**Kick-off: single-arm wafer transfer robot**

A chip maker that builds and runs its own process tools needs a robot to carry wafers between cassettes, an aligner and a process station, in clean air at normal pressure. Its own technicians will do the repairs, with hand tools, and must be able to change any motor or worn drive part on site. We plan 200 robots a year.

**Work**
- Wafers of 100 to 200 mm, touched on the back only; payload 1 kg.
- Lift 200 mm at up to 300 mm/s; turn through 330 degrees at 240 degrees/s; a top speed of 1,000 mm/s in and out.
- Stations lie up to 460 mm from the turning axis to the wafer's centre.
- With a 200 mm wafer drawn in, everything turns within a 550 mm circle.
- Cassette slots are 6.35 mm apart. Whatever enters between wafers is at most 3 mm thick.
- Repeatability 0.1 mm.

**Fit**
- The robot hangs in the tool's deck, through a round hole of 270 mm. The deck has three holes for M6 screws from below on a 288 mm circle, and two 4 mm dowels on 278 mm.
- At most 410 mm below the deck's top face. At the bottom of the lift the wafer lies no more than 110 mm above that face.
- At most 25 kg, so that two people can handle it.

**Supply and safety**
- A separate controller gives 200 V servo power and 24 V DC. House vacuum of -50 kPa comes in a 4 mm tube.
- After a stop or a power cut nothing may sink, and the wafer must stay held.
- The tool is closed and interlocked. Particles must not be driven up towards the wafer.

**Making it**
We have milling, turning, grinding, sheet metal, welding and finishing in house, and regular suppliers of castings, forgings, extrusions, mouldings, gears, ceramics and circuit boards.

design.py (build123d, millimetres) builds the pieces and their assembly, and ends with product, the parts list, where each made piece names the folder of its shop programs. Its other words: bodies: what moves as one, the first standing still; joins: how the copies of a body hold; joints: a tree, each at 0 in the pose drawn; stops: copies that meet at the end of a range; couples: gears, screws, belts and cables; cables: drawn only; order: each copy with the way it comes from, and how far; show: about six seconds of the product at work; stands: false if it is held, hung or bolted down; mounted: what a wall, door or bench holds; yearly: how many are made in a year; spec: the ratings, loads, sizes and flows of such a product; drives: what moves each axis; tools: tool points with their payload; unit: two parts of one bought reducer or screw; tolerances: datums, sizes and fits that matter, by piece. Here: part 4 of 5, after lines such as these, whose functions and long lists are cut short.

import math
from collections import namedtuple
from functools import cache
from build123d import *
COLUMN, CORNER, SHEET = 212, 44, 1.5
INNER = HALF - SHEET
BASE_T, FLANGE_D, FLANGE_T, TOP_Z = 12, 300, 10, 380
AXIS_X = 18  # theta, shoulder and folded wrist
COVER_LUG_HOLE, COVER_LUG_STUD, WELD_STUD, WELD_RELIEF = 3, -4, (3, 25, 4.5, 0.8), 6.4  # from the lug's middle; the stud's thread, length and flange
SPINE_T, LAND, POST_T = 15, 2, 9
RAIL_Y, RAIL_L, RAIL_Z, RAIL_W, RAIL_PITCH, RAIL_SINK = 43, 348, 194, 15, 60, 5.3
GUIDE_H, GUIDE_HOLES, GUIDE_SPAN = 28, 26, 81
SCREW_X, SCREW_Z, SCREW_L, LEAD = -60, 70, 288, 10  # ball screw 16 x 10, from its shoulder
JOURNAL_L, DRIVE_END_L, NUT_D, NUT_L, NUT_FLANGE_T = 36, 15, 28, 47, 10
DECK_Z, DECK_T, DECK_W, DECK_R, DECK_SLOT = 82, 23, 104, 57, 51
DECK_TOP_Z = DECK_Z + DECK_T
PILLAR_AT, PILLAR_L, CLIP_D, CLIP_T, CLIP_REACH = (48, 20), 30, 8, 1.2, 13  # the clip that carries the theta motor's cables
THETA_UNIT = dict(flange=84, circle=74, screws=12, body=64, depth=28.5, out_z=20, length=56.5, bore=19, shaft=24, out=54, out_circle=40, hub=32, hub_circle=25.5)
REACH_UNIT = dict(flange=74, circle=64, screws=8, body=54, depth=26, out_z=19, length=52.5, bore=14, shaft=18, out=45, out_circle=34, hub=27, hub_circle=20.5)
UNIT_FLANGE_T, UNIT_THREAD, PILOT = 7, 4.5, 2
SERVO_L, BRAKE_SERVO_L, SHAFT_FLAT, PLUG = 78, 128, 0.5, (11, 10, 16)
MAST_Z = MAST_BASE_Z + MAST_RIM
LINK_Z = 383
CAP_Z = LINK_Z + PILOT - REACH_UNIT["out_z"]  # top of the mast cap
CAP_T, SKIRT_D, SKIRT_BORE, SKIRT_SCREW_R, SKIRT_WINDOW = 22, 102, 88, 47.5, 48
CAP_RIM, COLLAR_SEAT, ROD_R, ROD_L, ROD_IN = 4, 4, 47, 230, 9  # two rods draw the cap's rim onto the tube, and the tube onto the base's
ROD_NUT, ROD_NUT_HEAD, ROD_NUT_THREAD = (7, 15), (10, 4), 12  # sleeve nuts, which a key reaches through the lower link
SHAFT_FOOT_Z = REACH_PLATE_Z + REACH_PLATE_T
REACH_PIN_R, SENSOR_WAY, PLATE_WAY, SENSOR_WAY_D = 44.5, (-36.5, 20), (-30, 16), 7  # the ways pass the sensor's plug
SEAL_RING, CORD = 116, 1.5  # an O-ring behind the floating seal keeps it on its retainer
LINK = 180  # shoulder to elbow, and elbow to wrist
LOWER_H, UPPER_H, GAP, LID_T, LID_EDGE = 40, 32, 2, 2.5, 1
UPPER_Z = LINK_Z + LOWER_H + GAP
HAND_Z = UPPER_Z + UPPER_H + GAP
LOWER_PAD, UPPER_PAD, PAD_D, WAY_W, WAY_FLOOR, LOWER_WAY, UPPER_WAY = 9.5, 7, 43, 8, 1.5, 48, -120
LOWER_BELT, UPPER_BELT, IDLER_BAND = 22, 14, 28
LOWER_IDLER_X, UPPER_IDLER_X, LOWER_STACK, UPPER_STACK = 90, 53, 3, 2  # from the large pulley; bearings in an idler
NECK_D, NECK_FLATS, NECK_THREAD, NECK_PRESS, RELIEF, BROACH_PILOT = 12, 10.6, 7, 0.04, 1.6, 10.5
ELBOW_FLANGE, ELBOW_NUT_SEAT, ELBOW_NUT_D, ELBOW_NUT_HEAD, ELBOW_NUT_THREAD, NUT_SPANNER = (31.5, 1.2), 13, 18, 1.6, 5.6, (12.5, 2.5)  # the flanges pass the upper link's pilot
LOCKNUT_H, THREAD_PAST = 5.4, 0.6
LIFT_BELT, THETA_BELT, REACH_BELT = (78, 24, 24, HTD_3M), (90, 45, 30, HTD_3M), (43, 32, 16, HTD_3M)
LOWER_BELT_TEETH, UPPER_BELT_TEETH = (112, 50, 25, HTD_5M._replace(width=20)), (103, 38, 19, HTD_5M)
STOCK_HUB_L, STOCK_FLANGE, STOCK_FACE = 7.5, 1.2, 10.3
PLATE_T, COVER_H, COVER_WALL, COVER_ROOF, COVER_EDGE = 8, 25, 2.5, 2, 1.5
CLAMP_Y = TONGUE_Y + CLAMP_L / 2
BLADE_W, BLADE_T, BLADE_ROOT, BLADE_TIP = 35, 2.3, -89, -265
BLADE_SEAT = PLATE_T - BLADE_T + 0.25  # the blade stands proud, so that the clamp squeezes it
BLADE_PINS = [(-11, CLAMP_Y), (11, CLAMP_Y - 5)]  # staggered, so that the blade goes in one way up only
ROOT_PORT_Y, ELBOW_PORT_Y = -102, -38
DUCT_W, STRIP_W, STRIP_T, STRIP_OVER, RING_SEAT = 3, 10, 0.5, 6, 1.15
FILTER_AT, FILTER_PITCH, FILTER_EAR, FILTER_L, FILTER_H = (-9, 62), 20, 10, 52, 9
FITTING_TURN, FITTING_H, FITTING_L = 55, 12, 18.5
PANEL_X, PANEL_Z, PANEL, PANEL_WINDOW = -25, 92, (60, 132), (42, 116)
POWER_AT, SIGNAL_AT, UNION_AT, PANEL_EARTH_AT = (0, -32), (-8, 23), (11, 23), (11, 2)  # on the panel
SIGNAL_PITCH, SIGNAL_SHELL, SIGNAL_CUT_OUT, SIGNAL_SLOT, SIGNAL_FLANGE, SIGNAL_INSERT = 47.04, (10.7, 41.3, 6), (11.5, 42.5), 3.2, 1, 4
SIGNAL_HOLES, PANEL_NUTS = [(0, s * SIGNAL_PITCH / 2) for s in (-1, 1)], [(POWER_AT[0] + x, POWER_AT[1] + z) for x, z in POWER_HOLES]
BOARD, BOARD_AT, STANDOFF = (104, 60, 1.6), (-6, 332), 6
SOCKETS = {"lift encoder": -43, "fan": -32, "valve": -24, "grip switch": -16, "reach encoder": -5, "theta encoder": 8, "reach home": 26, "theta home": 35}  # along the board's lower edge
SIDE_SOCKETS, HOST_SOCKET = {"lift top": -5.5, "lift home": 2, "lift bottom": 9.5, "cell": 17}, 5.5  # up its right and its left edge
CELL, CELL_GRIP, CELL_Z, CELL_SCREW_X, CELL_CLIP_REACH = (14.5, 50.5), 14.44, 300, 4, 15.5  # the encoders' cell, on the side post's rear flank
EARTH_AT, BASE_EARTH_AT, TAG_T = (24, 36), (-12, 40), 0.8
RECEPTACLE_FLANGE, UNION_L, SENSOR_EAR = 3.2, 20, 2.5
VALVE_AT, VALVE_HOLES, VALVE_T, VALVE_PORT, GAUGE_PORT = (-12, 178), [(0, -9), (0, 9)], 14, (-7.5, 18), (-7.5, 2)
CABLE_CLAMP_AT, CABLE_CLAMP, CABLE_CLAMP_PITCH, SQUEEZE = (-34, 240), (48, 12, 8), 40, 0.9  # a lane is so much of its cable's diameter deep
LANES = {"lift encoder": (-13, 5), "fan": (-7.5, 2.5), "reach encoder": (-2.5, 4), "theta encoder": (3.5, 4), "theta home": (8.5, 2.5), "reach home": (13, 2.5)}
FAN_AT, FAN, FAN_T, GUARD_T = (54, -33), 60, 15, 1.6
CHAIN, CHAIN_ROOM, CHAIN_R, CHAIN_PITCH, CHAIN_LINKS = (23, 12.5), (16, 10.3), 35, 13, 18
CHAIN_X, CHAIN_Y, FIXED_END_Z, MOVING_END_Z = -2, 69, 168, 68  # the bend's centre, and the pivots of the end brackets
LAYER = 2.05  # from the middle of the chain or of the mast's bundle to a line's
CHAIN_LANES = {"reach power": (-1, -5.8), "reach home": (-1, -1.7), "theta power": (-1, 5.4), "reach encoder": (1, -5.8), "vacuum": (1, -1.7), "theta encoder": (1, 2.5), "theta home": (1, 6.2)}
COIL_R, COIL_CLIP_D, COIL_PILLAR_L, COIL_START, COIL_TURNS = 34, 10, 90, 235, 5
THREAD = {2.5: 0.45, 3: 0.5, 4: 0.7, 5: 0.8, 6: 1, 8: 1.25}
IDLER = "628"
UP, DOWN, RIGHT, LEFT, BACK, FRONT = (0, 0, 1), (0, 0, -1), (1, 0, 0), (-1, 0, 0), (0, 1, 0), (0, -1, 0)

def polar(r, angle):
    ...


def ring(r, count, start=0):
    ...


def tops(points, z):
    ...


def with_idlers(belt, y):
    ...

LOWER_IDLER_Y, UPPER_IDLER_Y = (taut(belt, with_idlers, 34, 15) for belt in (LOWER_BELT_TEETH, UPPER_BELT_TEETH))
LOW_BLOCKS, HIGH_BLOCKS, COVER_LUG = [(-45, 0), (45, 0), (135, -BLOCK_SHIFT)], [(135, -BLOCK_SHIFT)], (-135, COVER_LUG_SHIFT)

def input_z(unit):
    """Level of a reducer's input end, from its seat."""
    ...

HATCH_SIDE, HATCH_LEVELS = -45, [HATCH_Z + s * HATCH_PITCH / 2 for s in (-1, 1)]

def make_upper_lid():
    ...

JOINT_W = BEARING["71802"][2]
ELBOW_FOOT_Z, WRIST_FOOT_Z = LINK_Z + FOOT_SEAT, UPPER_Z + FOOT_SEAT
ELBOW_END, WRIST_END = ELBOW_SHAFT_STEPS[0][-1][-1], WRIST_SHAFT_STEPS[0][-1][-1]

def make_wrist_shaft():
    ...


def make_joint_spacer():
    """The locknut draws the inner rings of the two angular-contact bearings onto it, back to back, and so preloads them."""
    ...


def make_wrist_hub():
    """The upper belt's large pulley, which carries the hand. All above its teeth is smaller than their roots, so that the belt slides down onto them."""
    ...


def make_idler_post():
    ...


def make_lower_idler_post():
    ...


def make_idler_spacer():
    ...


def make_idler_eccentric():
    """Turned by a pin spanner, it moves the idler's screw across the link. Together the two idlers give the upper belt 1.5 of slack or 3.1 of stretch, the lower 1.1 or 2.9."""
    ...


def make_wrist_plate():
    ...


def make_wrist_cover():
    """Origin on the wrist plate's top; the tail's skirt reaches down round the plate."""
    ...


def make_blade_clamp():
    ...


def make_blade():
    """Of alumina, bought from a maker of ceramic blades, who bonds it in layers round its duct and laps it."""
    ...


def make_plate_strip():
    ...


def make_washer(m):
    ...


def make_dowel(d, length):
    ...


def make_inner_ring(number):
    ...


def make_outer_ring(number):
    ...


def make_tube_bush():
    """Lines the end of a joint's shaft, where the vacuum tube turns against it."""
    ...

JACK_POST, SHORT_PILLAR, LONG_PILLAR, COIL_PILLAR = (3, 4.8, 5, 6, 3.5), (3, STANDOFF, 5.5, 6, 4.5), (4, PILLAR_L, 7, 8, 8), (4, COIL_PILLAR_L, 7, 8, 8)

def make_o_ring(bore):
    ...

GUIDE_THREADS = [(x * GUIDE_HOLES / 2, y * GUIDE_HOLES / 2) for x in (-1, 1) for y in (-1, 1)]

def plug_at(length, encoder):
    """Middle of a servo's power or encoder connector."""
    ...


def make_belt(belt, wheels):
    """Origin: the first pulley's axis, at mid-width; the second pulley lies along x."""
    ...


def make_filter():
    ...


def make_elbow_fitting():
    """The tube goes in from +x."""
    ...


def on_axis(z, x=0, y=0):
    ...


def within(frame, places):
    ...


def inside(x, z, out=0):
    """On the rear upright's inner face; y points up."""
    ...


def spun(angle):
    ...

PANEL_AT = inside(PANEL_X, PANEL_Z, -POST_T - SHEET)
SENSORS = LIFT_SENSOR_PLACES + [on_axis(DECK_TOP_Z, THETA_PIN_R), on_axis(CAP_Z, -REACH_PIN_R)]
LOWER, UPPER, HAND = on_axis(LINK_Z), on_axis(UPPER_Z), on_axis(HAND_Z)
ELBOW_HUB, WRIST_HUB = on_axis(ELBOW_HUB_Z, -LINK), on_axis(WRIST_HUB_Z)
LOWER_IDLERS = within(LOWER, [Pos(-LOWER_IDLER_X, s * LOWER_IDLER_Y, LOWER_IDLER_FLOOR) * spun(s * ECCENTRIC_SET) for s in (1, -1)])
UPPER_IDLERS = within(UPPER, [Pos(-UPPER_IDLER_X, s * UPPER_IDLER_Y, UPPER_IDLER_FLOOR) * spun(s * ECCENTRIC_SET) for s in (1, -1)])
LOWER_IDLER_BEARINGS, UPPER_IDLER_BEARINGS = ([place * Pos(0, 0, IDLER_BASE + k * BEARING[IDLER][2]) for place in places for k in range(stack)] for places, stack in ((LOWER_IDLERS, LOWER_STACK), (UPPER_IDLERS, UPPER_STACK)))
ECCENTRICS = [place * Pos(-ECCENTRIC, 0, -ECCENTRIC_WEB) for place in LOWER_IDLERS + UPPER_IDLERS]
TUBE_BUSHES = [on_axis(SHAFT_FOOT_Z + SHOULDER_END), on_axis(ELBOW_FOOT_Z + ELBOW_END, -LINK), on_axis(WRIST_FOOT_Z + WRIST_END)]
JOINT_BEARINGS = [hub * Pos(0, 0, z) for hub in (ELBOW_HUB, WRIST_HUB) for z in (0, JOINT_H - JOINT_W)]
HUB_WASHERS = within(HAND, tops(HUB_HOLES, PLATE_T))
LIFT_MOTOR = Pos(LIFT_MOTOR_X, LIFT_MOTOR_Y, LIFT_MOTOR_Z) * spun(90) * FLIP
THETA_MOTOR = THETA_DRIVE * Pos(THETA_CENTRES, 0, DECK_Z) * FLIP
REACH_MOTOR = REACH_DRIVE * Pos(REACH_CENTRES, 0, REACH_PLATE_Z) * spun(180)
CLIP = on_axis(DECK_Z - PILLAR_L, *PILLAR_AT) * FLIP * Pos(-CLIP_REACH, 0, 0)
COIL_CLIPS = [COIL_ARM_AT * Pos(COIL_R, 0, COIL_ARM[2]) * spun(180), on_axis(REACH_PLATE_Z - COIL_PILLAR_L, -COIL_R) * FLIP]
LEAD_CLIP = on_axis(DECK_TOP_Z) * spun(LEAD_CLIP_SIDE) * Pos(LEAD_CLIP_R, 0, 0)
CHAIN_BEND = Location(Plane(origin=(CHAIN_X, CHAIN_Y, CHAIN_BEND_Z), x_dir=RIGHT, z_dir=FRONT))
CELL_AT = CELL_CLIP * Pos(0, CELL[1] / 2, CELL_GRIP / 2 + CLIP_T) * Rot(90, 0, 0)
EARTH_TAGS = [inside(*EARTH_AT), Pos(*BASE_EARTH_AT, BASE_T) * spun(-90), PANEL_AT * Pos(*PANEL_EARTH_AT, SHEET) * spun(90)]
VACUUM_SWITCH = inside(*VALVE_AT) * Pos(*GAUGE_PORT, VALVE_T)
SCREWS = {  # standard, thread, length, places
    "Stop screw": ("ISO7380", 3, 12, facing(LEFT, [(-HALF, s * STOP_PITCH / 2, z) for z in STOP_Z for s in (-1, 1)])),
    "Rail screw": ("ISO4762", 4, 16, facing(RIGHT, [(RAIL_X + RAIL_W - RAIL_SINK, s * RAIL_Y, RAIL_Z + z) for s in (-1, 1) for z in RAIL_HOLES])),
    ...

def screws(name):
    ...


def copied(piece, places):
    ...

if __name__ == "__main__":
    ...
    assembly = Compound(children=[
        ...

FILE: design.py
        on_axis(UPPER_Z + UPPER_H - LID_T) * make_upper_lid(),  # Upper lid-1
        on_axis(UPPER_Z + UPPER_BELT) * spun(180) * make_belt(UPPER_BELT_TEETH, with_idlers(UPPER_BELT_TEETH, UPPER_IDLER_Y)),  # Upper belt-1
        on_axis(WRIST_FOOT_Z) * make_wrist_shaft(),  # Wrist shaft-1
        WRIST_HUB * make_wrist_hub(),  # Wrist hub-1
        *copied(make_inner_ring("71802"), JOINT_BEARINGS),  # Joint bearing inner
        *copied(make_outer_ring("71802"), JOINT_BEARINGS),  # Joint bearing outer
        *copied(make_joint_spacer(), [hub * Pos(0, 0, JOINT_W) for hub in (ELBOW_HUB, WRIST_HUB)]),  # Joint spacer
        *copied(make_tube_bush(), TUBE_BUSHES),  # Tube bush
        *copied(make_lower_idler_post(), LOWER_IDLERS),  # Lower idler post
        *copied(make_inner_ring(IDLER), LOWER_IDLER_BEARINGS),  # Lower idler bearing inner
        *copied(make_outer_ring(IDLER), LOWER_IDLER_BEARINGS),  # Lower idler bearing outer
        *copied(make_idler_post(), UPPER_IDLERS),  # Idler post
        *copied(make_inner_ring(IDLER), UPPER_IDLER_BEARINGS),  # Idler bearing inner
        *copied(make_outer_ring(IDLER), UPPER_IDLER_BEARINGS),  # Idler bearing outer
        *copied(make_idler_spacer(), LOWER_IDLERS + UPPER_IDLERS),  # Idler spacer
        *copied(make_idler_eccentric(), ECCENTRICS),  # Idler eccentric
        # ---- Hand
        HAND * make_wrist_plate(),  # Wrist plate-1
        *copied(make_washer(3), HUB_WASHERS),  # Wrist hub washer
        HAND * make_plate_strip(),  # Plate strip-1
        on_axis(HAND_Z + PLATE_T) * make_wrist_cover(),  # Wrist cover-1
        on_axis(HAND_Z + PLATE_T, *FILTER_AT) * make_filter(),  # Vacuum filter-1
        on_axis(HAND_Z + PLATE_T, 0, ELBOW_PORT_Y) * spun(FITTING_TURN) * make_elbow_fitting(),  # Elbow fitting-1
        on_axis(HAND_Z + BLADE_SEAT - RING_SEAT + CORD / 2, 0, ROOT_PORT_Y) * make_o_ring(4),  # Blade O-ring-1
        *copied(make_dowel(3, 6), within(HAND, tops(BLADE_PINS, PLATE_T - 6))),  # Blade pin
        on_axis(HAND_Z + BLADE_SEAT) * make_blade(),  # Blade-1
        on_axis(HAND_Z + BLADE_SEAT + BLADE_T, 0, CLAMP_Y) * make_blade_clamp(),  # Blade clamp-1
        # ---- Screws
        *screws("Stop screw"),  # Stop screw
        *screws("Rail screw"),  # Rail screw
        *screws("Bearing cap screw"),  # Bearing cap screw
        *screws("Support screw"),  # Support screw
        *screws("Ball nut screw"),  # Ball nut screw
        *screws("Screw pulley set screw"),  # Screw pulley set screw
        *screws("Lift set screw"),  # Lift set screw
        *screws("Theta set screw"),  # Theta set screw
        *screws("Reach set screw"),  # Reach set screw
        *screws("Deck screw"),  # Deck screw
        *screws("Guide screw"),  # Guide screw
        *screws("Nut seat screw"),  # Nut seat screw
        *screws("Flag screw"),  # Flag screw
        *screws("Theta pulley screw"),  # Theta pulley screw
        *screws("Theta reducer screw"),  # Theta reducer screw
        *screws("Theta sensor screw"),  # Theta sensor screw
        *screws("Theta stop screw"),  # Theta stop screw
        *screws("Clip screw"),  # Clip screw
        *screws("Lead clip screw"),  # Lead clip screw
        *screws("Harness bracket screw"),  # Harness bracket screw
        *screws("Cable tube set screw"),  # Cable tube set screw
        *screws("Lower coil screw"),  # Lower coil screw
        *screws("Upper coil screw"),  # Upper coil screw
        *screws("Chain block screw"),  # Chain block screw
        *screws("Fixed end screw"),  # Fixed end screw
        *screws("Moving end screw"),  # Moving end screw
        *screws("Theta motor screw"),  # Theta motor screw
        *screws("Theta plate screw"),  # Theta plate screw
        *screws("Mast base screw"),  # Mast base screw
        *screws("Mast foot screw"),  # Mast foot screw
        *screws("Mast head screw"),  # Mast head screw
        *screws("Reach pulley screw"),  # Reach pulley screw

        *screws("Reach reducer screw"),  # Reach reducer screw
        *screws("Reach sensor screw"),  # Reach sensor screw
        *screws("Reach stop screw"),  # Reach stop screw
        *screws("Shoulder shaft screw"),  # Shoulder shaft screw
        *screws("Reach plate screw"),  # Reach plate screw
        *screws("Reach motor screw"),  # Reach motor screw
        *screws("Fan screw"),  # Fan screw
        *screws("Bracket screw"),  # Bracket screw
        *screws("Lift motor screw"),  # Lift motor screw
        *screws("Low block screw"),  # Low block screw
        *screws("High block screw"),  # High block screw
        *screws("Spine foot screw"),  # Spine foot screw
        *screws("Spine head screw"),  # Spine head screw
        *screws("Post foot screw"),  # Post foot screw
        *screws("Post head screw"),  # Post head screw
        *screws("Retainer screw"),  # Retainer screw
        *screws("Receptacle screw"),  # Receptacle screw
        *screws("Panel screw"),  # Panel screw
        *screws("Board screw"),  # Board screw
        *screws("Earth screw"),  # Earth screw
        *screws("Cell clip screw"),  # Cell clip screw
        *screws("Valve screw"),  # Valve screw
        *screws("Cable clamp screw"),  # Cable clamp screw
        *screws("Lift sensor screw"),  # Lift sensor screw
        *screws("Shoulder screw"),  # Shoulder screw
        *screws("Elbow foot screw"),  # Elbow foot screw
        *screws("Lower idler screw"),  # Lower idler screw
        *screws("Lower lid screw"),  # Lower lid screw
        *screws("Elbow hub screw"),  # Elbow hub screw
        *screws("Wrist foot screw"),  # Wrist foot screw
        *screws("Upper idler screw"),  # Upper idler screw
        *screws("Upper lid screw"),  # Upper lid screw
        *screws("Wrist hub screw"),  # Wrist hub screw
        *screws("Filter screw"),  # Filter screw
        *screws("Wrist cover screw"),  # Wrist cover screw
        *screws("Blade screw"),  # Blade screw
        *screws("Front cover screw"),  # Front cover screw
        *screws("Cover lug screw"),  # Cover lug screw
        *screws("Rear cover screw"),  # Rear cover screw
        *screws("Hatch screw"),  # Hatch screw
    ])


# ================================================================ Product
ALUMINIUM, SHEET_METAL, SHAFT_STEEL, ACETAL = "aluminium 6061-T6", "aluminium 5052-H32", "stainless steel 303", "acetal (POM)"
SILVER, LIGHT_GREY = "#d6d6d8 anodised aluminium", "#d6d6d8 paint"
MADE = {
    (ALUMINIUM, SILVER): ["Base plate", "Flange", "Spine", "Front post", "Side post", "Rear upright", "Cover block", "Cover lug", "Chain block", "Fixed support", "Floating support", "Nut seat", "Lift motor bracket",
                          "Carriage deck", "Carriage cheek", "Theta motor plate", "Theta pulley", "Harness bracket", "Cable tube", "Coil arm", "Mast base", "Mast cap", "Reach pulley", "Reach motor plate", "Shoulder pulley",
                          "Lower link", "Lower lid", "Elbow hub", "Elbow pulley", "Elbow nut", "Upper link", "Upper lid", "Wrist hub", "Wrist plate", "Wrist cover", "Blade clamp"],
    (SHEET_METAL, LIGHT_GREY): ["Front cover", "Rear cover", "Hatch"],
    (SHEET_METAL, SILVER): ["Connector panel", "Seal retainer", "Bearing cap", "Lift flag", "Plate strip"],
    (SHAFT_STEEL, "stainless steel"): ["Screw spacer", "Theta stop", "Reach stop", "Elbow shaft", "Wrist shaft", "Joint spacer", "Idler post", "Lower idler post", "Idler spacer", "Idler eccentric"],
    ("stainless steel 420", "stainless steel"): ["Shoulder shaft"],
    ("stainless steel 304", "stainless steel"): ["Mast tube", "Mast collar"],
    (ACETAL, "black plastic"): ["Lift stop", "Cable clamp"],
    (ACETAL, "dark grey plastic"): ["Port cap"],
    ("PTFE", "white plastic"): ["Mast seal"],
    ("FR4", "green plastic"): ["Junction board"],
}


def threads(male, m, pitch, points, z0, z1):
    return [{"male": male, "d": m, "pitch": pitch, "from": [round(x, 3), round(y, 3), z0], "to": [round(x, 3), round(y, 3), z1]} for x, y in points]


PLANNED = {"Elbow shaft": {"threads": threads(True, NECK_D, 1, [(0, 0)], ELBOW_END, ELBOW_END - NECK_THREAD)}, "Elbow nut": {"threads": threads(False, NECK_D, 1, [(0, 0)], 0, ELBOW_NUT_THREAD)}}


def bought(name, material, finish, grams, tapped_as=None):
    return {"bought": name, "material": material, "finish": finish, "grams": grams, **({"threads": tapped_as} if tapped_as else {})}


def reducer(axis, unit, name, grams):
    name, low = f"strain wave reducer, hollow unit {name}, bore {unit['bore']}, piloted output", input_z(unit)
    return {f"{axis} reducer housing": bought(name, "alloy steel", "grey steel", grams[0]),
            f"{axis} reducer output": bought(name, "bearing steel", "bright steel", grams[1], threads(False, 3, 0.5, ring(unit["out_circle"] / 2, unit["screws"]), unit["out_z"], unit["out_z"] - UNIT_THREAD)),
            f"{axis} reducer input": bought(name, "alloy steel", "bright steel", grams[2], threads(False, 3, 0.5, ring(unit["hub_circle"] / 2, 6), low, low + UNIT_THREAD))}


def servo(axis, name, grams):
    return {f"{axis} motor": bought(name, "aluminium", "black paint", grams[0]), f"{axis} motor shaft": bought(name, "steel", "bright steel", grams[1])}


def stock_pulley(teeth, bore, grams, kind=""):
    z = STOCK_HUB_L / 2
    holes = [{"male": False, "d": 4, "pitch": 0.7, "from": [x * (bore / 2 - SHAFT_FLAT), y * (bore / 2 - SHAFT_FLAT), z], "to": [x * (bore / 2 + 4), y * (bore / 2 + 4), z]} for x, y in ((1, 0), (0, 1))]
    return bought(f"timing pulley HTD 3M, {teeth} teeth, 9 mm belt, bore {bore}{kind}", "aluminium 6061", "aluminium", grams, holes)


def belt_name(belt):
    teeth, *_, form = belt
    return f"timing belt round-tooth {form.pitch} mm, {form.width} wide, endless, {teeth * form.pitch} long, {teeth} teeth"


def timing_belt(belt):
    return bought(belt_name(belt), "rubber", "black rubber", round(0.066 * belt[0], 1))


def arm_belt(belt, newtons, grams):
    """With the pull that it may pass, at 3.7 N for each tooth in mesh and mm of width. Theta's torque passes both belts too: at its 34 N m peak a blade that is stopped
    at full reach puts 516 N in the upper belt and 854 N in the lower, and a stop with the rated load 344 N and 580 N. The reach drive's peak puts 452 N in the lower."""
    return bought(f"{belt_name(belt)}, polyurethane with aramid cords, {newtons} N", "TPU", "white rubber", grams)


def rings(place, name, grams):
    return {f"{place} bearing {part}": bought(name, "bearing steel", "bright steel", g) for part, g in zip(("inner", "outer"), grams)}


def pillar(grams, m, length, across, stud, depth):
    return bought(f"threaded pillar M{m}, {length} high, with a stud of {stud}, hexagon {across}, brass", "brass", "nickel", grams,
                  threads(True, m, THREAD[m], [(0, 0)], 0, -stud) + threads(False, m, THREAD[m], [(0, 0)], length, length - depth))


RAIL_NAME, SCREW_NAME = f"profile rail and carriage 15, standard, {RAIL_L} long, 11.4 kN", f"ball screw and nut 16 x {LEAD}, thread {SCREW_L} long, 10.8 kN"
FAN_NAME, SERVO_NAME = f"DC fan 24 V 2 W, 60 mm square, {FAN_T} deep, closed corners", "AC servo motor 100 W, 200 V, 0.32 N m, 3000 rpm, 40 mm frame, 17-bit absolute encoder"
# Screws that carry a drive's torque or a belt's pull by friction are of class 12.9, the others A2-70. All on the drives, the carriage and the arm go in with thread locker.
HIGH_TENSILE = ["Theta reducer screw", "Theta pulley screw", "Mast base screw", "Theta stop screw", "Reach reducer screw", "Reach pulley screw", "Reach stop screw", "Shoulder screw", "Shoulder shaft screw",
                "Reach plate screw", "Lower idler screw", "Upper idler screw", "Wrist hub screw"]
BOUGHT = {
    **{name: {"bought": f"{standard} M{m}x{length}", "finish": "blackened steel" if name in HIGH_TENSILE else "stainless steel"} for name, (standard, m, length, _) in SCREWS.items()},
    **{f"{place} bearing {part}": {"bought": f"BEARING {number}"} for place, number in (("Floating", 6000), ("Shoulder", 6803)) for part in ("inner", "outer")},
    **rings("Thrust", "angular-contact ball bearing 7001, 12 x 28 x 8, of a pair matched for preload", (8, 13)),
    **rings("Joint", "angular-contact ball bearing 71802, 15 x 24 x 5, of a pair matched for preload", (3, 4)),
    **{name: piece for place in ("Lower idler", "Idler") for name, piece in rings(place, "deep-groove ball bearing 628-2Z, 8 x 24 x 8", (5, 12)).items()},
    "Blade pin": {"bought": "ISO2338 3x6"}, "Spine dowel": {"bought": "ISO2338 4x16"},
    "Shoulder dowel": bought("hardened dowel pin 4 m6 x 12, steel, ISO 8734", "hardened steel, 60 HRC", "ground steel", 1.2), "Wrist hub washer": {"bought": "ISO7089 M3"},
    **{f"{axis} pin": bought("hardened dowel pin 4 m6 x 20, steel, ISO 8734", "hardened steel, 60 HRC", "ground steel", 2) for axis in ("Theta", "Reach")},
    "Mast rod": {"bought": f"ROD M5x{ROD_L}", "finish": "stainless steel"},
    "Mast rod nut": bought("sleeve nut M5 x 15, cheese head 10, hexagon socket 4, stainless", "stainless steel 303", "stainless steel", 4.7, threads(False, 5, 0.8, [(0, 0)], -ROD_NUT[1], ROD_NUT_THREAD - ROD_NUT[1])),
    "Earth stud": {"bought": "STUD M4x8"}, "Earth nut": {"bought": "ISO4032 M4"}, "Cover lug nut": {"bought": "ISO4032 M3"}, "Cell clip washer": {"bought": "ISO7089 M4"},
    "Cover stud": bought("weld stud M3 x 25, ISO 13918 PT, aluminium", "aluminium 5052-H32", "aluminium", 0.5, threads(True, 3, 0.5, [(0, 0)], WELD_STUD[3], WELD_STUD[1])),
    "Tube bush": bought("flanged plain bush 7 x 8 x 8, flange 12, plastic", "acetal (POM)", "white plastic", 0.2), "Cable tie": bought("nylon cable tie, 3.6 wide, drawn tight and trimmed", "pa6", "black plastic", 0.4),
    "Mast bush": bought("flanged plain bush 16 x 18 x 9, flange 24, plastic", "acetal (POM)", "white plastic", 0.9),
    "Mouth bush": bought("flanged plain bush 12 x 13 x 3, flange 17, plastic", "acetal (POM)", "white plastic", 0.15),
    "Energy chain end": bought(f"end bracket with tie tongue, of an energy chain of {CHAIN_LINKS} opening links, pitch {CHAIN_PITCH}, 16 x 10 inside, bend radius {CHAIN_R}", "pa6", "black plastic", 2.6),
    "Coil clip": bought("nylon P-clip 10 mm, 10 wide, M4, black", "pa6", "black plastic", 0.9), "Coil clip washer": {"bought": "ISO7089 M4"}, "Coil pillar": pillar(32, *COIL_PILLAR),
    "Lead clip": bought("nylon P-clip 2.5 mm, 10 wide, M4, black", "pa6", "black plastic", 0.4),
    "Encoder cell": bought("lithium thionyl chloride cell LS14500, AA, 3.6 V 2.6 Ah, with lead and plug", "steel", "white plastic", 19),
    "Cell clip": bought("nylon P-clip 15 mm, 10 wide, M4, black", "pa6", "black plastic", 1.2),
    "Blade": bought("vacuum blade for 200 mm wafers, 176 x 35 x 2.3, lapped alumina 99.8 %", "alumina ceramic", "#c4c2b7 ceramic", 52),
    "Hatch nut": {"bought": "CLINCH M3"}, "Panel nut": {"bought": "CLINCH M3"}, "Bracket washer": {"bought": "ISO7089 M6"}, "Theta plate washer": {"bought": "ISO7089 M4"},
    "Clip washer": {"bought": "ISO7089 M4"}, "Reach motor washer": {"bought": "ISO7089 M3"}, "Earth washer": bought("spring lock washer M4, DIN 127 B, 4.1 x 7.6 x 0.9", "zinc steel", "zinc steel", 0.2),
    "Mast O-ring": {"bought": f"ORING {SEAL_RING}x{CORD}", "material": "rubber FKM"}, "Blade O-ring": {"bought": "ORING 4x1.5", "material": "rubber FKM"},
    "Jack post": pillar(1, *JACK_POST), "Board standoff": pillar(1.4, *SHORT_PILLAR), "Clip pillar": pillar(10.8, *LONG_PILLAR),
    "Cable clip": bought("nylon P-clip 8 mm, 10 wide, M4, black", "pa6", "black plastic", 0.8), "Fan guard": bought("wire finger guard for a 60 mm fan", "steel", "nickel", 8),
    "Locknut": bought("self-locking bearing locknut M12 x 1, with a spring ring that grips the thread", "steel", "blackened steel", 9, threads(False, NECK_D, 1, [(0, 0)], 0, LOCKNUT_H)),
    "Circlip": {**bought("external circlip DIN 471 for a shaft of 10", "spring steel", "blackened spring steel", 0.4), "flexible": True},
    "Rail": bought(RAIL_NAME, "bearing steel", "ground steel", 505),
    "Guide block": bought(RAIL_NAME, "bearing steel", "ground steel", 180, threads(False, 4, 0.7, GUIDE_THREADS, GUIDE_H, GUIDE_H - 5)),
    "Ball screw": bought(SCREW_NAME, "bearing steel", "bright steel", 465, threads(True, 16, LEAD, [(0, 0)], 0, SCREW_L) + threads(True, 12, 1, [(0, 0)], -JOURNAL_L, -22)),
    "Ball nut": bought(SCREW_NAME, "bearing steel", "grey steel", 241, threads(False, 16, LEAD, [(0, 0)], -NUT_FLANGE_T, NUT_L)),
    **reducer("Theta", THETA_UNIT, "17, 50 to 1, 16 N m", (680, 200, 120)), **reducer("Reach", REACH_UNIT, "14, 50 to 1, 5.4 N m", (483, 142, 74)),
    **servo("Lift", "AC servo motor 150 W, 200 V, 0.48 N m, 3000 rpm, 40 mm frame, 24 V spring brake, 17-bit absolute encoder", (783, 17)),
    **servo("Theta", SERVO_NAME, (443, 17)), **servo("Reach", SERVO_NAME, (443, 17)),
    "Screw pulley": stock_pulley(LIFT_BELT[1], 10, 14), "Lift motor pulley": stock_pulley(LIFT_BELT[2], 8, 14), "Theta motor pulley": stock_pulley(THETA_BELT[2], 8, 22), "Reach motor pulley": stock_pulley(REACH_BELT[2], 8, 7, ", one flange"),
    "Lift belt": timing_belt(LIFT_BELT), "Theta belt": timing_belt(THETA_BELT), "Reach belt": timing_belt(REACH_BELT),
    "Lower belt": arm_belt(LOWER_BELT_TEETH, 880, 34), "Upper belt": arm_belt(UPPER_BELT_TEETH, 540, 24),
    "Fan": bought(FAN_NAME, "pbt, glass-filled", "black plastic", 26), "Fan rotor": bought(FAN_NAME, "pbt, glass-filled", "dark grey plastic", 18),
    "Slot sensor": bought("slot photo sensor 24 V 15 mA, 6 mm slot, NPN, with lead and 1.25 mm plug", "pbt", "black plastic", 3),
    "Power receptacle": bought("box receptacle MIL-C-5015 MS3102 20-29P, 17 pins, 250 V 13 A", "aluminium", "olive green paint", 42),
    "Cable bush": bought("split snap-in cable bush for a 7 mm hole, 8 mm grip", "nylon", "black plastic", 0.2),
    "Earth tag": bought("crimped earth ring lug for M4, 1.5 mm2", "copper", "tin", 0.8),
    "Signal socket": bought("D-sub socket, 25 ways, 3 A, with M3 inserts for rear mounting", "steel", "nickel", 12, threads(False, 3, 0.5, SIGNAL_HOLES, 0, -SIGNAL_INSERT)),
    "Vacuum union": bought("push-in bulkhead union, 4 mm tube, M12 x 1", "brass", "nickel", 16, threads(True, 12, 1, [(0, 0)], 0, 3 - UNION_L)),
    "Union nut": bought("bulkhead nut M12 x 1", "brass", "nickel", 1.7, threads(False, 12, 1, [(0, 0)], 0, 2.5)),
    "Vacuum valve": bought("vacuum solenoid valve 3/2, 24 V DC 1 W, 4 mm push-in ports, M5 gauge port at the outlet, open at rest", "pbt", "light grey plastic", 28, threads(False, 5, 0.8, [GAUGE_PORT], VALVE_T, VALVE_T - 4.5)),
    "Vacuum filter": bought("in-line vacuum filter 10 um, 4 mm push-in ports, with holder", "polycarbonate", "white plastic", 8),
    "Elbow fitting": bought("push-in elbow M5, 4 mm tube, swivelling, 10 bar", "pbt", "black plastic", 5.2, threads(True, 5, 0.8, [(0, 0)], 0, -4)),
    "Vacuum switch": bought("vacuum switch 0 to -100 kPa, 24 V 15 mA, M5 port, with lead and plug", "pbt", "light grey plastic", 6, threads(True, 5, 0.8, [(0, 0)], 0, -4)),
}


def named(*entries):
    """Copies: a piece's name gives its only copy or all of a set of screws, and (name, numbers) those copies."""
    found = []
    for entry in entries:
        name, *numbers = (entry,) if isinstance(entry, str) else entry
        found += [f"{name}-{k}" for k in numbers or range(1, 1 + (len(SCREWS[name][3]) if name in SCREWS else 1))]
    return found


def put(way, travel, *entries, **words):
    return {"put": [entries[0]] if str(entries[0]).startswith("@") else named(*entries), "from": [round(c, 4) for c in way], "travel": travel, **words}


def first(*entries):
    return {"put": named(*entries)}


def wound(belt):
    return {"put": named(belt), "in_place": "wound"}


def driven(*names):
    """Steps that drive screws home, each along its own axis."""
    steps = []
    for name in names:
        _, m, length, places = SCREWS[name]
        ways = [tuple(round(c, 4) + 0 for c in Plane(place).z_dir) for place in places]
        steps += [put(way, length + 5, (name, *[k + 1 for k, w in enumerate(ways) if w == way])) for way in dict.fromkeys(ways)]
    return steps


def group(name, way, travel, *steps):
    """Built aside, and then put in."""
    return [{"group": name, "steps": list(steps)}, put(way, travel, "@" + name)]


def bearing(place, *numbers):
    return (f"{place} bearing inner", *numbers), (f"{place} bearing outer", *numbers)


def hub_steps(hub, n):
    """Elbow (1) or wrist (2): the hub with its bearings goes onto the shaft."""
    return group(hub.lower(), UP, 70, first(hub), put(DOWN, 25, *bearing("Joint", 2 * n - 1)), put(UP, 30, ("Joint spacer", n)), put(UP, 15, *bearing("Joint", 2 * n)))


def idler_steps(link, kind, stack, before):
    """Two idlers go in from above, their eccentrics and screws from below."""
    stacks = [group(f"idler {before + k}", UP, 40, first((f"{kind} post", k)), *[put(DOWN, 30, *bearing(kind, stack * k - n)) for n in range(stack)], put(DOWN, 15, ("Idler spacer", before + k))) for k in (1, 2)]
    return [*stacks[0], *stacks[1], put(DOWN, 20, ("Idler eccentric", before + 1, before + 2)), *driven(f"{link} idler screw")]


def motor_group(axis, way, travel):
    towards = [-c for c in way]
    return group(f"{axis.lower()} motor", way, travel, first(f"{axis} motor", f"{axis} motor shaft"), put(towards, 30, f"{axis} motor pulley"), *driven(f"{axis} set screw"))


def reducer_steps(axis):
    return group(f"{axis.lower()} reducer", UP, 70, first(*[f"{axis} reducer {part}" for part in ("housing", "output", "input")]), put(DOWN, 20, f"{axis} pulley"), *driven(f"{axis} pulley screw")) + driven(f"{axis} reducer screw")


HATCH_WAY, LUG_WAY = (*polar(1, HATCH_SIDE), 0), (*polar(1, COVER_LUG[0] + 180), 0)
ORDER = [
    first("Spine"), put(DOWN, 20, ("Spine dowel", 1, 2)), put(UP, 20, ("Spine dowel", 3, 4)), put(RIGHT, 40, ("Lift stop", 1, 2)), *driven("Stop screw"),
    put(RIGHT, 30, ("Rail", 1, 2)), *driven("Rail screw"), put(UP, 280, ("Guide block", 3, 4)), put(DOWN, 90, ("Guide block", 1, 2)),
    *group("ball screw", RIGHT, 80,
           first("Ball screw", "Ball nut"), put(UP, 280, "Nut seat"), *driven("Ball nut screw"),
           *group("carriage", DOWN, 150, first("Carriage deck"), put(LEFT, 20, ("Carriage cheek", 1, 2)), *driven("Deck screw")), *driven("Nut seat screw"),
           *group("fixed end", DOWN, 70, first("Fixed support"), put(UP, 30, *bearing("Thrust", 1)), put(UP, 30, *bearing("Thrust", 2)), put(UP, 10, "Bearing cap"), *driven("Bearing cap screw")),
           put(DOWN, 45, "Screw spacer"), put(DOWN, 40, ("Locknut", 1)), put(DOWN, 25, "Screw pulley"), *driven("Screw pulley set screw"),
           put(UP, 20, *bearing("Floating", 1)), put(UP, 10, "Circlip"), put(UP, 25, "Floating support")),
    *driven("Guide screw", "Support screw"), put(DOWN, 20, "Lift flag"), *driven("Flag screw"), *reducer_steps("Theta"),
    put(UP, 25, ("Slot sensor", 4), "Theta stop", "Lead clip"), *driven("Theta sensor screw", "Theta stop screw", "Lead clip screw"),
    *group("mast base", UP, 100, first("Mast base"), put(DOWN, 20, "Theta pin"), put(UP, 15, "Mast bush")), *driven("Mast base screw"),
    # The mast's four lines are fed down the cable tube and clipped to its arm before the mast tube goes on. Their coil of 1 m reaches 160 mm further than it sits,
    # so that they are clipped to the pillar and plugged in while the reach drive is held over the tube
    *group("cable tube", UP, 100, first("Cable tube"), put(DOWN, 100, "Coil arm"), put(UP, 10, ("Mouth bush", 2))), put(UP, 15, ("Coil clip", 1)), put(UP, 10, ("Coil clip washer", 1)), *driven("Lower coil screw"),
    put(UP, 15, ("Mast rod", 1, 2)), put(UP, 280, "Mast tube"), *driven("Mast foot screw"),
    # The reach belt is hung on its large pulley while the cap is open; then the motor's pulley slides into it, watched and guided through the cap's windows
    *group("reach drive", UP, 180,
           first("Mast cap"), *reducer_steps("Reach"), put(UP, 20, ("Slot sensor", 5), ("Reach stop", 1, 2)), *driven("Reach sensor screw", "Reach stop screw"), wound("Reach belt"),
           *group("reach plate", DOWN, 120, first("Reach motor plate"), put(DOWN, 15, "Cable bush"), put(UP, 15, "Shoulder shaft"), *driven("Shoulder shaft screw"),
                  # With these screws tight, the two dowel holes are drilled and reamed through plate and foot, from below
                  put(UP, 20, ("Shoulder dowel", 1, 2)), put(UP, 15, ("Tube bush", 1))),
           *driven("Reach plate screw"), *motor_group("Reach", DOWN, 50), put(DOWN, 90, ("Reach motor washer", 1, 2)), *driven("Reach motor screw"),
           put(DOWN, 100, "Coil pillar"), put(DOWN, 15, ("Coil clip", 2)), put(DOWN, 10, ("Coil clip washer", 2)), *driven("Upper coil screw")),
    put(UP, 25, ("Mast rod nut", 1, 2)), *driven("Mast head screw"), put(UP, 60, "Mast collar"),
    *group("theta drive", HATCH_WAY, 40, first("Theta motor plate"), put(UP, 40, "Theta motor", "Theta motor shaft"), *driven("Theta motor screw"), put(DOWN, 30, "Theta motor pulley"), *driven("Theta set screw")),
    put(DOWN, 10, ("Theta plate washer", 1, 2)), *driven("Theta plate screw"), wound("Theta belt"),
    put(DOWN, 15, "Clip pillar"), put(DOWN, 15, "Cable clip"), put(DOWN, 10, "Clip washer"), *driven("Clip screw"),
    *group("harness bracket", DOWN, 40, first("Harness bracket"), put(DOWN, 10, ("Mouth bush", 1))),
    *driven("Harness bracket screw", "Cable tube set screw"), put(RIGHT, 10, ("Energy chain end", 2)), *driven("Moving end screw"),
    *group("base", DOWN, 50,
           first("Base plate"), put(UP, 30, "Fan", "Fan rotor"), put(UP, 10, "Fan guard"), *driven("Fan screw"), put(UP, 20, ("Cover block", 1, 2, 3)), *driven("Low block screw"),
           put(UP, 20, "Lift motor bracket"), put(UP, 30, ("Bracket washer", 1, 2)), *driven("Bracket screw"), put(UP, 10, ("Earth tag", 2)), put(UP, 10, ("Earth washer", 2)), put(UP, 15, ("Earth screw", 2))),
    *driven("Spine foot screw"), *motor_group("Lift", UP, 40), *driven("Lift motor screw"), wound("Lift belt"),
    put(FRONT, 30, "Front post"), put(RIGHT, 30, "Side post"),
    *group("rear upright", BACK, 40,
           first("Rear upright"), put(FRONT, 15, ("Board standoff", 1, 2, 3, 4)), put(FRONT, 15, "Junction board"), put(FRONT, 20, "Vacuum valve", "Chain block", "Earth tag", ("Slot sensor", 1, 2, 3)), put(FRONT, 20, "Cable clamp", "Earth washer"),
           *driven("Board screw", "Valve screw", "Cable clamp screw", "Lift sensor screw", "Chain block screw"), put(FRONT, 15, ("Earth screw", 1), "Vacuum switch"),
           put(RIGHT, 10, ("Energy chain end", 1)), *driven("Fixed end screw"),
           *group("panel", BACK, 40,
                  first("Connector panel"), put(FRONT, 10, ("Panel nut", 1, 2, 3, 4)), put(BACK, 15, "Earth stud"), put(BACK, 30, "Power receptacle", "Vacuum union"),
                  put(FRONT, 30, "Signal socket", "Union nut"), put(BACK, 15, ("Jack post", 1, 2)), *driven("Receptacle screw"),
                  put(FRONT, 25, ("Earth tag", 3)), put(FRONT, 25, ("Earth washer", 3)), put(FRONT, 25, "Earth nut")),
           *driven("Panel screw")),
    # The energy chain's links are clipped to its two ends, and the lines are laid in and tied
    *driven("Post foot screw"), *[{"put": named(("Cable tie", k)), "in_place": "tied"} for k in (1, 2)],
    *group("cell", BACK, 60, first("Cell clip"), put(UP, 35, "Encoder cell")), put(BACK, 10, "Cell clip washer"), *driven("Cell clip screw"),
    *group("flange", UP, 60,
           first("Flange"), put(DOWN, 10, "Mast O-ring"), put(DOWN, 10, "Mast seal"), put(DOWN, 10, "Seal retainer"), *driven("Retainer screw"), put(DOWN, 20, ("Cover block", 4)), *driven("High block screw"), put(UP, 15, "Port cap")),
    *driven("Spine head screw", "Post head screw"),
    # The lower belt goes on before its idlers: down past the elbow hub's collar, in under it, and then down on the shoulder pulley, which has no upper flange
    *group("lower link", UP, 50,
           first("Lower link"), put(DOWN, 20, "Reach pin"), put(UP, 35, "Elbow shaft"), *driven("Elbow foot screw"), *hub_steps("Elbow hub", 1), put(UP, 35, "Elbow pulley"),
           *group("shoulder pulley", UP, 40, first("Shoulder pulley"), put(DOWN, 10, *bearing("Shoulder", 1))), wound("Lower belt"), *idler_steps("Lower", "Lower idler", LOWER_STACK, 0)),
    put(UP, 45, "Shoulder screw"), put(UP, 25, ("Locknut", 2)), put(UP, 35, "Lower lid"), *driven("Lower lid screw"),
    # The upper belt slides straight down onto both its pulleys, between the slackened idlers; the elbow nut then keeps it there
    *group("upper link", UP, 35,
           first("Upper link"), put(UP, 30, "Wrist shaft"), *driven("Wrist foot screw"), *hub_steps("Wrist hub", 2), put(UP, 15, ("Locknut", 3)), put(UP, 15, ("Tube bush", 3)), *idler_steps("Upper", "Idler", UPPER_STACK, 2)),
    *driven("Elbow hub screw"), put(UP, 50, "Upper belt"), put(UP, 20, "Elbow nut"), put(UP, 20, ("Tube bush", 2)), put(UP, 25, "Upper lid"), *driven("Upper lid screw"),
    *group("wrist plate", UP, 20, first("Wrist plate"), put(DOWN, 5, "Plate strip"), put(UP, 10, ("Blade pin", 1, 2)), put(UP, 15, "Elbow fitting", "Vacuum filter"), *driven("Filter screw")),
    put(UP, 20, ("Wrist hub washer", 1, 2, 3, 4, 5, 6)), *driven("Wrist hub screw"), put(UP, 40, "Wrist cover"), *driven("Wrist cover screw"),
    put(UP, 10, "Blade O-ring"), put(UP, 10, "Blade"), put(UP, 10, "Blade clamp"), *driven("Blade screw"),
    put(BACK, 130, "Rear cover"), *driven("Rear cover screw"),
    *group("front cover", FRONT, 130,
           first("Front cover"), put([-c for c in HATCH_WAY], 10, ("Hatch nut", 1, 2)), put(LUG_WAY, 10, ("Cover stud", 1, 2)), put(LUG_WAY, 30, ("Cover lug", 1, 2)), put(LUG_WAY, 15, ("Cover lug nut", 1, 2))),
    *driven("Front cover screw", "Cover lug screw"),
    put(HATCH_WAY, 10, "Hatch"), *driven("Hatch screw"),
]

LOWER_RINGS, UPPER_RINGS = range(1, 2 * LOWER_STACK + 1), range(1, 2 * UPPER_STACK + 1)
BODIES = {
    "frame": [],
    "carriage": named(("Guide block", 1, 2, 3, 4), ("Carriage cheek", 1, 2), "Carriage deck", "Deck screw", "Guide screw", "Ball nut", "Nut seat", "Ball nut screw", "Nut seat screw", "Lift flag", "Flag screw",
                      "Theta reducer housing", "Theta reducer screw", ("Slot sensor", 4), "Theta sensor screw", "Theta stop", "Theta stop screw",
                      "Theta motor plate", ("Theta plate washer", 1, 2), "Theta plate screw", "Theta motor", "Theta motor screw", "Theta belt", "Clip pillar", "Cable clip", "Clip washer", "Clip screw",
                      "Lead clip", "Lead clip screw", "Harness bracket", "Harness bracket screw", ("Energy chain end", 2), "Moving end screw", ("Cable tie", 2), "Cable tube", "Cable tube set screw", ("Mouth bush", 1, 2),
                      "Coil arm", ("Coil clip", 1), ("Coil clip washer", 1), "Lower coil screw"),
    "mast": named("Theta reducer output", "Mast base", "Mast base screw", "Theta pin", "Mast bush", "Mast tube", "Mast foot screw", "Mast head screw", "Mast cap", "Mast collar",
                  ("Mast rod", 1, 2), ("Mast rod nut", 1, 2), "Reach reducer housing", "Reach reducer screw", ("Reach stop", 1, 2), "Reach stop screw",
                  ("Slot sensor", 5), "Reach sensor screw", "Reach motor plate", "Cable bush", "Reach plate screw", "Reach motor", ("Reach motor washer", 1, 2), "Reach motor screw", "Reach belt",
                  "Coil pillar", ("Coil clip", 2), ("Coil clip washer", 2), "Upper coil screw",
                  "Shoulder shaft", "Shoulder shaft screw", ("Shoulder dowel", 1, 2), ("Tube bush", 1), "Shoulder bearing inner", "Shoulder pulley", ("Locknut", 2)),
    "lower arm": named("Reach reducer output", "Lower link", "Shoulder screw", "Reach pin", "Shoulder bearing outer", "Lower lid", "Lower lid screw", "Lower belt",
                       ("Lower idler post", 1, 2), ("Idler spacer", 1, 2), ("Idler eccentric", 1, 2), ("Lower idler bearing inner", *LOWER_RINGS), "Lower idler screw",
                       "Elbow shaft", "Elbow foot screw", ("Tube bush", 2), ("Joint bearing inner", 1, 2), ("Joint spacer", 1), "Elbow pulley", "Elbow nut"),
    "upper arm": named("Elbow hub", ("Joint bearing outer", 1, 2), "Upper link", "Elbow hub screw", "Upper lid", "Upper lid screw", "Upper belt",
                       ("Idler post", 1, 2), ("Idler spacer", 3, 4), ("Idler eccentric", 3, 4), ("Idler bearing inner", *UPPER_RINGS), "Upper idler screw",
                       "Wrist shaft", "Wrist foot screw", ("Tube bush", 3), ("Joint bearing inner", 3, 4), ("Joint spacer", 2), ("Locknut", 3)),
    "hand": named("Wrist hub", ("Joint bearing outer", 3, 4), "Wrist plate", "Wrist hub screw", ("Wrist hub washer", 1, 2, 3, 4, 5, 6), "Plate strip", "Wrist cover", "Wrist cover screw", "Vacuum filter", "Filter screw", "Elbow fitting",
                  "Blade O-ring", ("Blade pin", 1, 2), "Blade", "Blade clamp", "Blade screw"),
    "lift screw": named("Ball screw", ("Thrust bearing inner", 1, 2), "Screw spacer", ("Locknut", 1), "Floating bearing inner", "Circlip", "Screw pulley", "Screw pulley set screw"),
    **{f"{axis.lower()} rotor": named(f"{axis} motor shaft", f"{axis} motor pulley", f"{axis} set screw") for axis in ("Lift", "Theta", "Reach")},
    **{f"{axis.lower()} input": named(f"{axis} reducer input", f"{axis} pulley", f"{axis} pulley screw") for axis in ("Theta", "Reach")},
    **{f"lower idler {k}": named(("Lower idler bearing outer", k)) for k in LOWER_RINGS}, **{f"upper idler {k}": named(("Idler bearing outer", k)) for k in UPPER_RINGS},
    "fan rotor": named("Fan rotor"),
}


def hinge(name, on, moves, place, **words):
    return {"name": name, "type": "hinge", "on": on, "moves": moves, "at": [round(c, 3) for c in place.position], "axis": list(UP), **words}


def belted(follows, drive, follower, driver, belt, **words):
    return {"follows": follows, "drive": drive, "between": named(follower, driver), "belt": f"{belt}-1", **words}


def cable(d, finish, *legs):
    """A run through corners, body by body; each corner is rounded to the cable's bend radius. Through a place, in a bend that flexes, it runs along that place's y."""
    stations = [(body, at) for body, points in legs for at in points]
    corners = [at.position if isinstance(at, Location) else Vector(at) for _, at in stations]
    ways = [(b - a).normalized() for a, b in zip(corners, corners[1:])]
    through = [(stations[0][0], corners[0], ways[0])]
    for (body, at), p, before, after in zip(stations[1:], corners[1:], ways, ways[1:]):
        if isinstance(at, Location):
            through.append((body, p, at.y_axis.direction))
        else:
            back = BEND * d * math.tan(math.radians(before.get_angle(after)) / 2)
            through += [(body, p - before * back, before), (body, p + after * back, after)] if back > 0.01 else [(body, p, before)]
    through.append((stations[-1][0], corners[-1], ways[-1]))
    return {"d": d, "finish": finish, "through": [[body, [round(c, 2) for c in p], [round(c, 3) for c in way]] for body, p, way in through]}


def point(frame, *at):
    return tuple((frame * Pos(*at)).position)


def up_to_plug(motor, length, encoder, z):
    """From the level z straight up into a servo's connector."""
    x, y, middle = point(motor, *plug_at(length, encoder))
    return [(x, y, z), (x, y, middle - PLUG[2] / 2)]


def from_socket(name, drop=16):
    return [point(BOARD_FACE, SOCKETS[name], -BOARD[1] / 2 - z, 0) for z in (0, drop)]


def from_side_socket(name, x):
    return [point(BOARD_FACE, BOARD[0] / 2, SIDE_SOCKETS[name], 0), (x, BOARD_Y, BOARD_AT[1] + SIDE_SOCKETS[name])]


def from_receptacle(dx, dz, y):
    x, back, z = point(PANEL_AT, POWER_AT[0] + dx, POWER_AT[1] + dz, 14)
    return [(x, back, z), (x, y, z)]


def clamped(name):
    """Down through its lane of the clamp."""
    x, d = LANES[name]
    return [point(inside(*CABLE_CLAMP_AT), x, y, SQUEEZE * d / 2) for y in (16, -14)]


def over_bend(r, y, entry_z, *exit_levels):
    """From a level at the chain's fixed end up, over its bend, and down to its moving end."""
    bend = [CHAIN_BEND * spun(-angle) * Pos(-r, 0, -y) for angle in range(0, 181, 45)]
    return ("frame", [(CHAIN_X - r, CHAIN_Y + y, entry_z), *bend]), ("carriage", [(CHAIN_X + r, CHAIN_Y + y, z) for z in exit_levels])


def through_chain(name, entry_z, exit_z):
    layer, y = CHAIN_LANES[name]
    return over_bend(CHAIN_R + layer * LAYER, y, entry_z, MOVING_END_Z, exit_z)


def coil_places():
    """Along the middle of the mast's bundle: out of the cable tube, over to the lower clip, and round and round to the upper one."""
    low, high = (point(clip, 0, 0, COIL_CLIP_D / 2 + CLIP_T)[2] for clip in COIL_CLIPS)
    r, level, start, end = COIL_R / (1 + math.sqrt(2)), on_axis(low) * spun(COIL_START - 145), COIL_START + 10, 170 + 360 * COIL_TURNS
    slope, count = math.degrees(math.atan2(high - low, COIL_R * math.radians(end - start))), 8 * COIL_TURNS
    return ([level * Pos(0, r, -r) * Rot(angle, 0, 0) * Pos(0, 0, r) for angle in (90, 45)] + [level * Pos(-r, r, 0) * spun(angle) * Pos(r, 0, 0) for angle in (0, 45, 90, 135)]
            + [on_axis(low + (high - low) * k / count) * spun(start + (end - start) * k / count) * Pos(COIL_R, 0, 0) * Rot(slope * (0 < k < count), 0, 0) for k in range(count + 1)]
            + [on_axis(high) * spun(180) * Pos(COIL_R, 6, 0)])


def into_mast(name, entry_z, out, up):
    """Through the chain, under the harness bracket, up the cable tube and round the coil, in which it lies outside or inside, and above or below."""
    places, z = [place * Pos(out * LAYER, 0, up * LAYER) for place in coil_places()], LOOP_Z + out * LAYER
    return *through_chain(name, entry_z, z), ("carriage", [(*tuple(places[0].position)[:2], z), *places[:len(places) // 2]]), ("mast", places[len(places) // 2:])


def in_mast(*corners):
    return [point(on_axis(0), *corner) for corner in corners]


def through_clip(x):
    return [point(CLIP, x, y, CLIP_D / 2 + CLIP_T) for y in (-12, 10)]


def through_arm():
    """Up the shoulder, elbow and wrist bores. It passes the idlers over the lower belt and under the upper."""
    near, far = AXIS_X + 1.3, AXIS_X - LINK - 1.3
    lower_top, upper_top = UPPER_Z - 7, HAND_Z - 7
    lower_floor, upper_floor = (z + WAY_FLOOR + 2.2 for z in (LINK_Z, UPPER_Z))
    return (("mast", [(near, 0, MAST_Z + 140), (near, 0, SHAFT_FOOT_Z)]),
            ("lower arm", [(near, 0, lower_top), (near - 102, 0, lower_top), (far + 40, 0, lower_floor), (far, 0, lower_floor)]),
            ("upper arm", [(far, 0, upper_top), (far + 32, 0, upper_top), (near - 112, 0, upper_floor), (near, 0, upper_floor)]),
            ("hand", [(near, 0, HAND_TOP + 18)]))


def to_tag(tag, lead=10):
    return [point(tag, -13.5 - x, 0, 2.2) for x in (lead, 0)]


def to_sensor(place, lead=12):
    return [point(place, 0, y, SENSOR_EAR / 2) for y in (10 + lead, 10)]


THETA_RANGE = [-165, 165]
BEND, LOOP_Z, CROSS_Z, FLOOR_Z, TURN_Z = 3.1, 31, DECK_Z - PILLAR_L - CLIP_D / 2 - CLIP_T, BASE_T + 3, 133  # bend radius in diameters where a line lies still, and the lines' levels
BOARD_FACE = inside(*BOARD_AT, STANDOFF + BOARD[2] + 2.5)
BOARD_Y, WALL_Y, HAND_TOP, LEAD_Z = BOARD_FACE.position.Y, INNER - POST_T - 2.5, HAND_Z + PLATE_T, DECK_TOP_Z + CLIP_T + 1.25
VALVE_IN, VALVE_OUT = (point(inside(*VALVE_AT), VALVE_PORT[0], s * VALVE_PORT[1], VALVE_T / 2) for s in (-1, 1))
FILTER_X, FILTER_Z = AXIS_X + FILTER_AT[0], HAND_TOP + FILTER_H
FITTING = on_axis(HAND_TOP + FITTING_H, 0, ELBOW_PORT_Y) * spun(FITTING_TURN)
POWER, SIGNAL, TUBE, EARTH = "orange rubber", "black rubber", "blue plastic", "green rubber"
CABLES = [
    # Motor power, the brake and the earth, from the round receptacle
    cable(5, POWER, ("frame", [*from_receptacle(0, -7, 65), (-21, 38, FLOOR_Z), (-14, -12, FLOOR_Z), (10, -50, 34), *up_to_plug(LIFT_MOTOR, BRAKE_SERVO_L, False, 48)])),
    cable(4, POWER, ("frame", from_receptacle(-2, 9, 76)), *through_chain("theta power", 105, LOOP_Z - LAYER),
          ("carriage", [(55, 64, LOOP_Z - LAYER), *through_clip(-2), *up_to_plug(THETA_MOTOR, SERVO_L, False, CROSS_Z)])),
    cable(4, POWER, ("frame", from_receptacle(-8, 0, 64)), *into_mast("reach power", 105, 1, -1), ("mast", [*in_mast((-36, -27, 205)), *up_to_plug(REACH_MOTOR, SERVO_L, False, 211)])),
    cable(2.5, EARTH, ("frame", [*from_receptacle(7, 0, 80), (-10, 88, EARTH_AT[1]), *to_tag(EARTH_TAGS[0], 8.5)])),
    cable(2.5, EARTH, ("frame", [*from_receptacle(6, -6, 74), *to_tag(EARTH_TAGS[1], 20)])),
    cable(2.5, EARTH, ("frame", [*from_receptacle(6, 4, 72), point(PANEL_AT, PANEL_EARTH_AT[0], -6, 35), *to_tag(EARTH_TAGS[2], 15)])),
    # The board's link to the D-sub, and the encoders
    cable(6, SIGNAL, ("frame", [point(BOARD_FACE, -BOARD[0] / 2, HOST_SOCKET, 0), (-79, 77, BOARD_AT[1] + HOST_SOCKET), (-79, 77, PANEL_Z + SIGNAL_AT[1]),
                                *[point(PANEL_AT, *SIGNAL_AT, z) for z in (28, SHEET + SIGNAL_FLANGE + SIGNAL_SHELL[2])]])),

    cable(5, SIGNAL, ("frame", [*from_socket("lift encoder", 12), *clamped("lift encoder"), (-71, 88, 200), (-71, 88, 70), (-48, 80, FLOOR_Z + 25), (-40, 56, FLOOR_Z), (-26, 30, FLOOR_Z), (-24, 4, FLOOR_Z), (5, -38, 38),
                                *up_to_plug(LIFT_MOTOR, BRAKE_SERVO_L, True, 48)])),
    cable(4, SIGNAL, ("frame", [*from_socket("theta encoder", 6), (0, WALL_Y, 280), *clamped("theta encoder"), (-58, 89, 190), (-58, 89, TURN_Z)]), *through_chain("theta encoder", TURN_Z, LOOP_Z + LAYER),
          ("carriage", [(65, 70, LOOP_Z + LAYER), *through_clip(2), *up_to_plug(THETA_MOTOR, SERVO_L, True, CROSS_Z)])),
    cable(4, SIGNAL, ("frame", [*from_socket("reach encoder", 6), (-12, WALL_Y, 282), *clamped("reach encoder"), (-64, 82, 205), (-64, 68, 175), (-64, 68, TURN_Z)]), *into_mast("reach encoder", TURN_Z, 1, 1),
          ("mast", [*in_mast((-36, -27, 209)), *up_to_plug(REACH_MOTOR, SERVO_L, True, 215)])),
    # Sensors, cell, valve and fan
    cable(2.5, SIGNAL, ("frame", [*from_side_socket("lift bottom", 69), (69, 92, to_sensor(SENSORS[0])[0][2]), *to_sensor(SENSORS[0])])),
    cable(2.5, SIGNAL, ("frame", [*from_side_socket("lift home", 64), (64, 92, 140), *to_sensor(SENSORS[1])])),
    cable(2.5, SIGNAL, ("frame", [*from_side_socket("lift top", 59), *to_sensor(SENSORS[2], 8)])),
    cable(2.5, SIGNAL, ("frame", [*from_socket("theta home", 8), (18, 87, 276), *clamped("theta home"), (-39, WALL_Y, 190), (-39, WALL_Y, TURN_Z + 5)]), *through_chain("theta home", TURN_Z + 5, LOOP_Z + 7),
          ("carriage", [(56, 74, LOOP_Z + 7), (46, 55, LOOP_Z + 7), (46, 55, LEAD_Z), point(LEAD_CLIP, 0, 8.5, LEAD_Z - DECK_TOP_Z), point(LEAD_CLIP, 0, -8.5, LEAD_Z - DECK_TOP_Z), *to_sensor(SENSORS[3], 4)])),
    cable(2.5, SIGNAL, ("frame", [*from_socket("reach home", 6), (22, WALL_Y, 284), (16, WALL_Y, 264), *clamped("reach home"), (-28, WALL_Y, 200), (-28, WALL_Y, 165), (-21, 76, 148), (-21, 76, TURN_Z)]), *into_mast("reach home", TURN_Z, -1, -1),
          ("mast", [*in_mast((-32, -17, 205), (-13, -13, 205), (-12, 12, 235), (*PLATE_WAY, 275), (*PLATE_WAY, SHAFT_FOOT_Z + 6), (*SENSOR_WAY, CAP_Z - CAP_T - 8), (*SENSOR_WAY, CAP_Z + 4.5), (-REACH_PIN_R, 10, CAP_Z + 4.5))])),
    cable(2.5, SIGNAL, ("frame", [*from_socket("grip switch", 36), (3, BOARD_Y, 245), (3, BOARD_Y, 196), *[point(VACUUM_SWITCH, x, 0, 13) for x in (22, 6)]])),
    cable(2.5, SIGNAL, ("frame", [*from_side_socket("cell", 62), *[(CELL_AT.position.X, y, BOARD_AT[1] + SIDE_SOCKETS["cell"]) for y in (60, CELL_AT.position.Y)], point(CELL_AT, 0, 0, CELL[1])])),
    cable(2.5, SIGNAL, ("frame", [*from_socket("valve", 74), *[point(inside(*VALVE_AT), 23, y, VALVE_T / 2) for y in (27, 7.5)]])),
    cable(2.5, SIGNAL, ("frame", [*from_socket("fan", 12), *clamped("fan"), (-63, 94, 200), (-63, 94, 60), (-54, 92, 36), (-54, 92, BASE_T + 1.5), (FAN_AT[0], 45, BASE_T + 1.5), (FAN_AT[0], FAN_AT[1] + FAN / 2, BASE_T + 1.5)])),
    # Vacuum: union, valve, filter, wrist plate
    cable(4, TUBE, ("frame", [point(PANEL_AT, *UNION_AT, UNION_L), point(PANEL_AT, *UNION_AT, UNION_L + 18), (-13, 70, 135), (*VALVE_IN[:2], VALVE_IN[2] - 7), VALVE_IN])),
    cable(4, TUBE, ("frame", [VALVE_OUT, (*VALVE_OUT[:2], 212), (-50, 85, 205), (-63, 77, 175), (-63, 77, TURN_Z)]), *into_mast("vacuum", TURN_Z, -1, 1), ("mast", in_mast((-32, -20, 209), (-6, -20, 222))), *through_arm(),
          ("hand", [(FILTER_X, 27, FILTER_Z), (FILTER_X, FILTER_AT[1] - FILTER_L / 2, FILTER_Z)])),
    cable(4, TUBE, ("hand", [(FILTER_X, FILTER_AT[1] + FILTER_L / 2, FILTER_Z), (FILTER_X, 103, FILTER_Z), (point(FITTING, 32, 0, 0)[0], 103, FILTER_Z), point(FITTING, 32, 0, 0), point(FITTING, FITTING_L, 0, 0)])),
    *[cable((CHAIN[0] - CHAIN_ROOM[0]) / 2, "black plastic", *over_bend(CHAIN_R, s * (CHAIN[0] + CHAIN_ROOM[0]) / 4, FIXED_END_Z + CHAIN[1] / 2, MOVING_END_Z + CHAIN[1] / 2)) for s in (-1, 1)],
]
product = {
    "name": "Atmospheric wafer transfer robot, single arm",
    "yearly": 200,
    "pieces": {**{name: {"folder": name.lower().replace(" ", "_"), "material": material, "finish": finish, **PLANNED.get(name, {})} for (material, finish), names in MADE.items() for name in names}, **BOUGHT},
    "bodies": BODIES,
    "joins": [*[[pin, "Spine-1", "press"] for pin in named(("Spine dowel", 1, 2, 3, 4))], *[[nut, "Front cover-1", "press"] for nut in named(("Hatch nut", 1, 2))],
              *[[nut, "Connector panel-1", "press"] for nut in named(("Panel nut", 1, 2, 3, 4))],
              *[[pin, "Wrist plate-1", "press"] for pin in named(("Blade pin", 1, 2))],
              *[[pin, seat, "press"] for pin in named(("Shoulder dowel", 1, 2)) for seat in named("Shoulder shaft", "Reach motor plate")],
              *[[f"Joint bearing outer-{k}", "Elbow hub-1" if k < 3 else "Wrist hub-1", "press"] for k in (1, 2, 3, 4)], ["Shoulder bearing inner-1", "Shoulder pulley-1", "press"],
              ["Shoulder pulley-1", "Shoulder shaft-1", "press"], ["Elbow pulley-1", "Elbow shaft-1", "press"], ["Mast collar-1", "Mast cap-1", "press"], ["Coil arm-1", "Cable tube-1", "press"],
              *[[f"Tube bush-{k + 1}", f"{joint} shaft-1", "press"] for k, joint in enumerate(("Shoulder", "Elbow", "Wrist"))],
              *[[stud, "Front cover-1", "weld"] for stud in named(("Cover stud", 1, 2))], ["Earth stud-1", "Connector panel-1", "press"], *[[f"Cable tie-{k}", f"Energy chain end-{k}", "tie"] for k in (1, 2)], ["Encoder cell-1", "Cell clip-1", "clamp"],
              ["Port cap-1", "Flange-1", "snap"], ["Cable bush-1", "Reach motor plate-1", "snap"], ["Theta pin-1", "Mast base-1", "press"], ["Mast bush-1", "Mast base-1", "press"], ["Reach pin-1", "Lower link-1", "press"],
              ["Mouth bush-1", "Harness bracket-1", "press"], ["Mouth bush-2", "Cable tube-1", "press"], ["Plate strip-1", "Wrist plate-1", "glue"]],
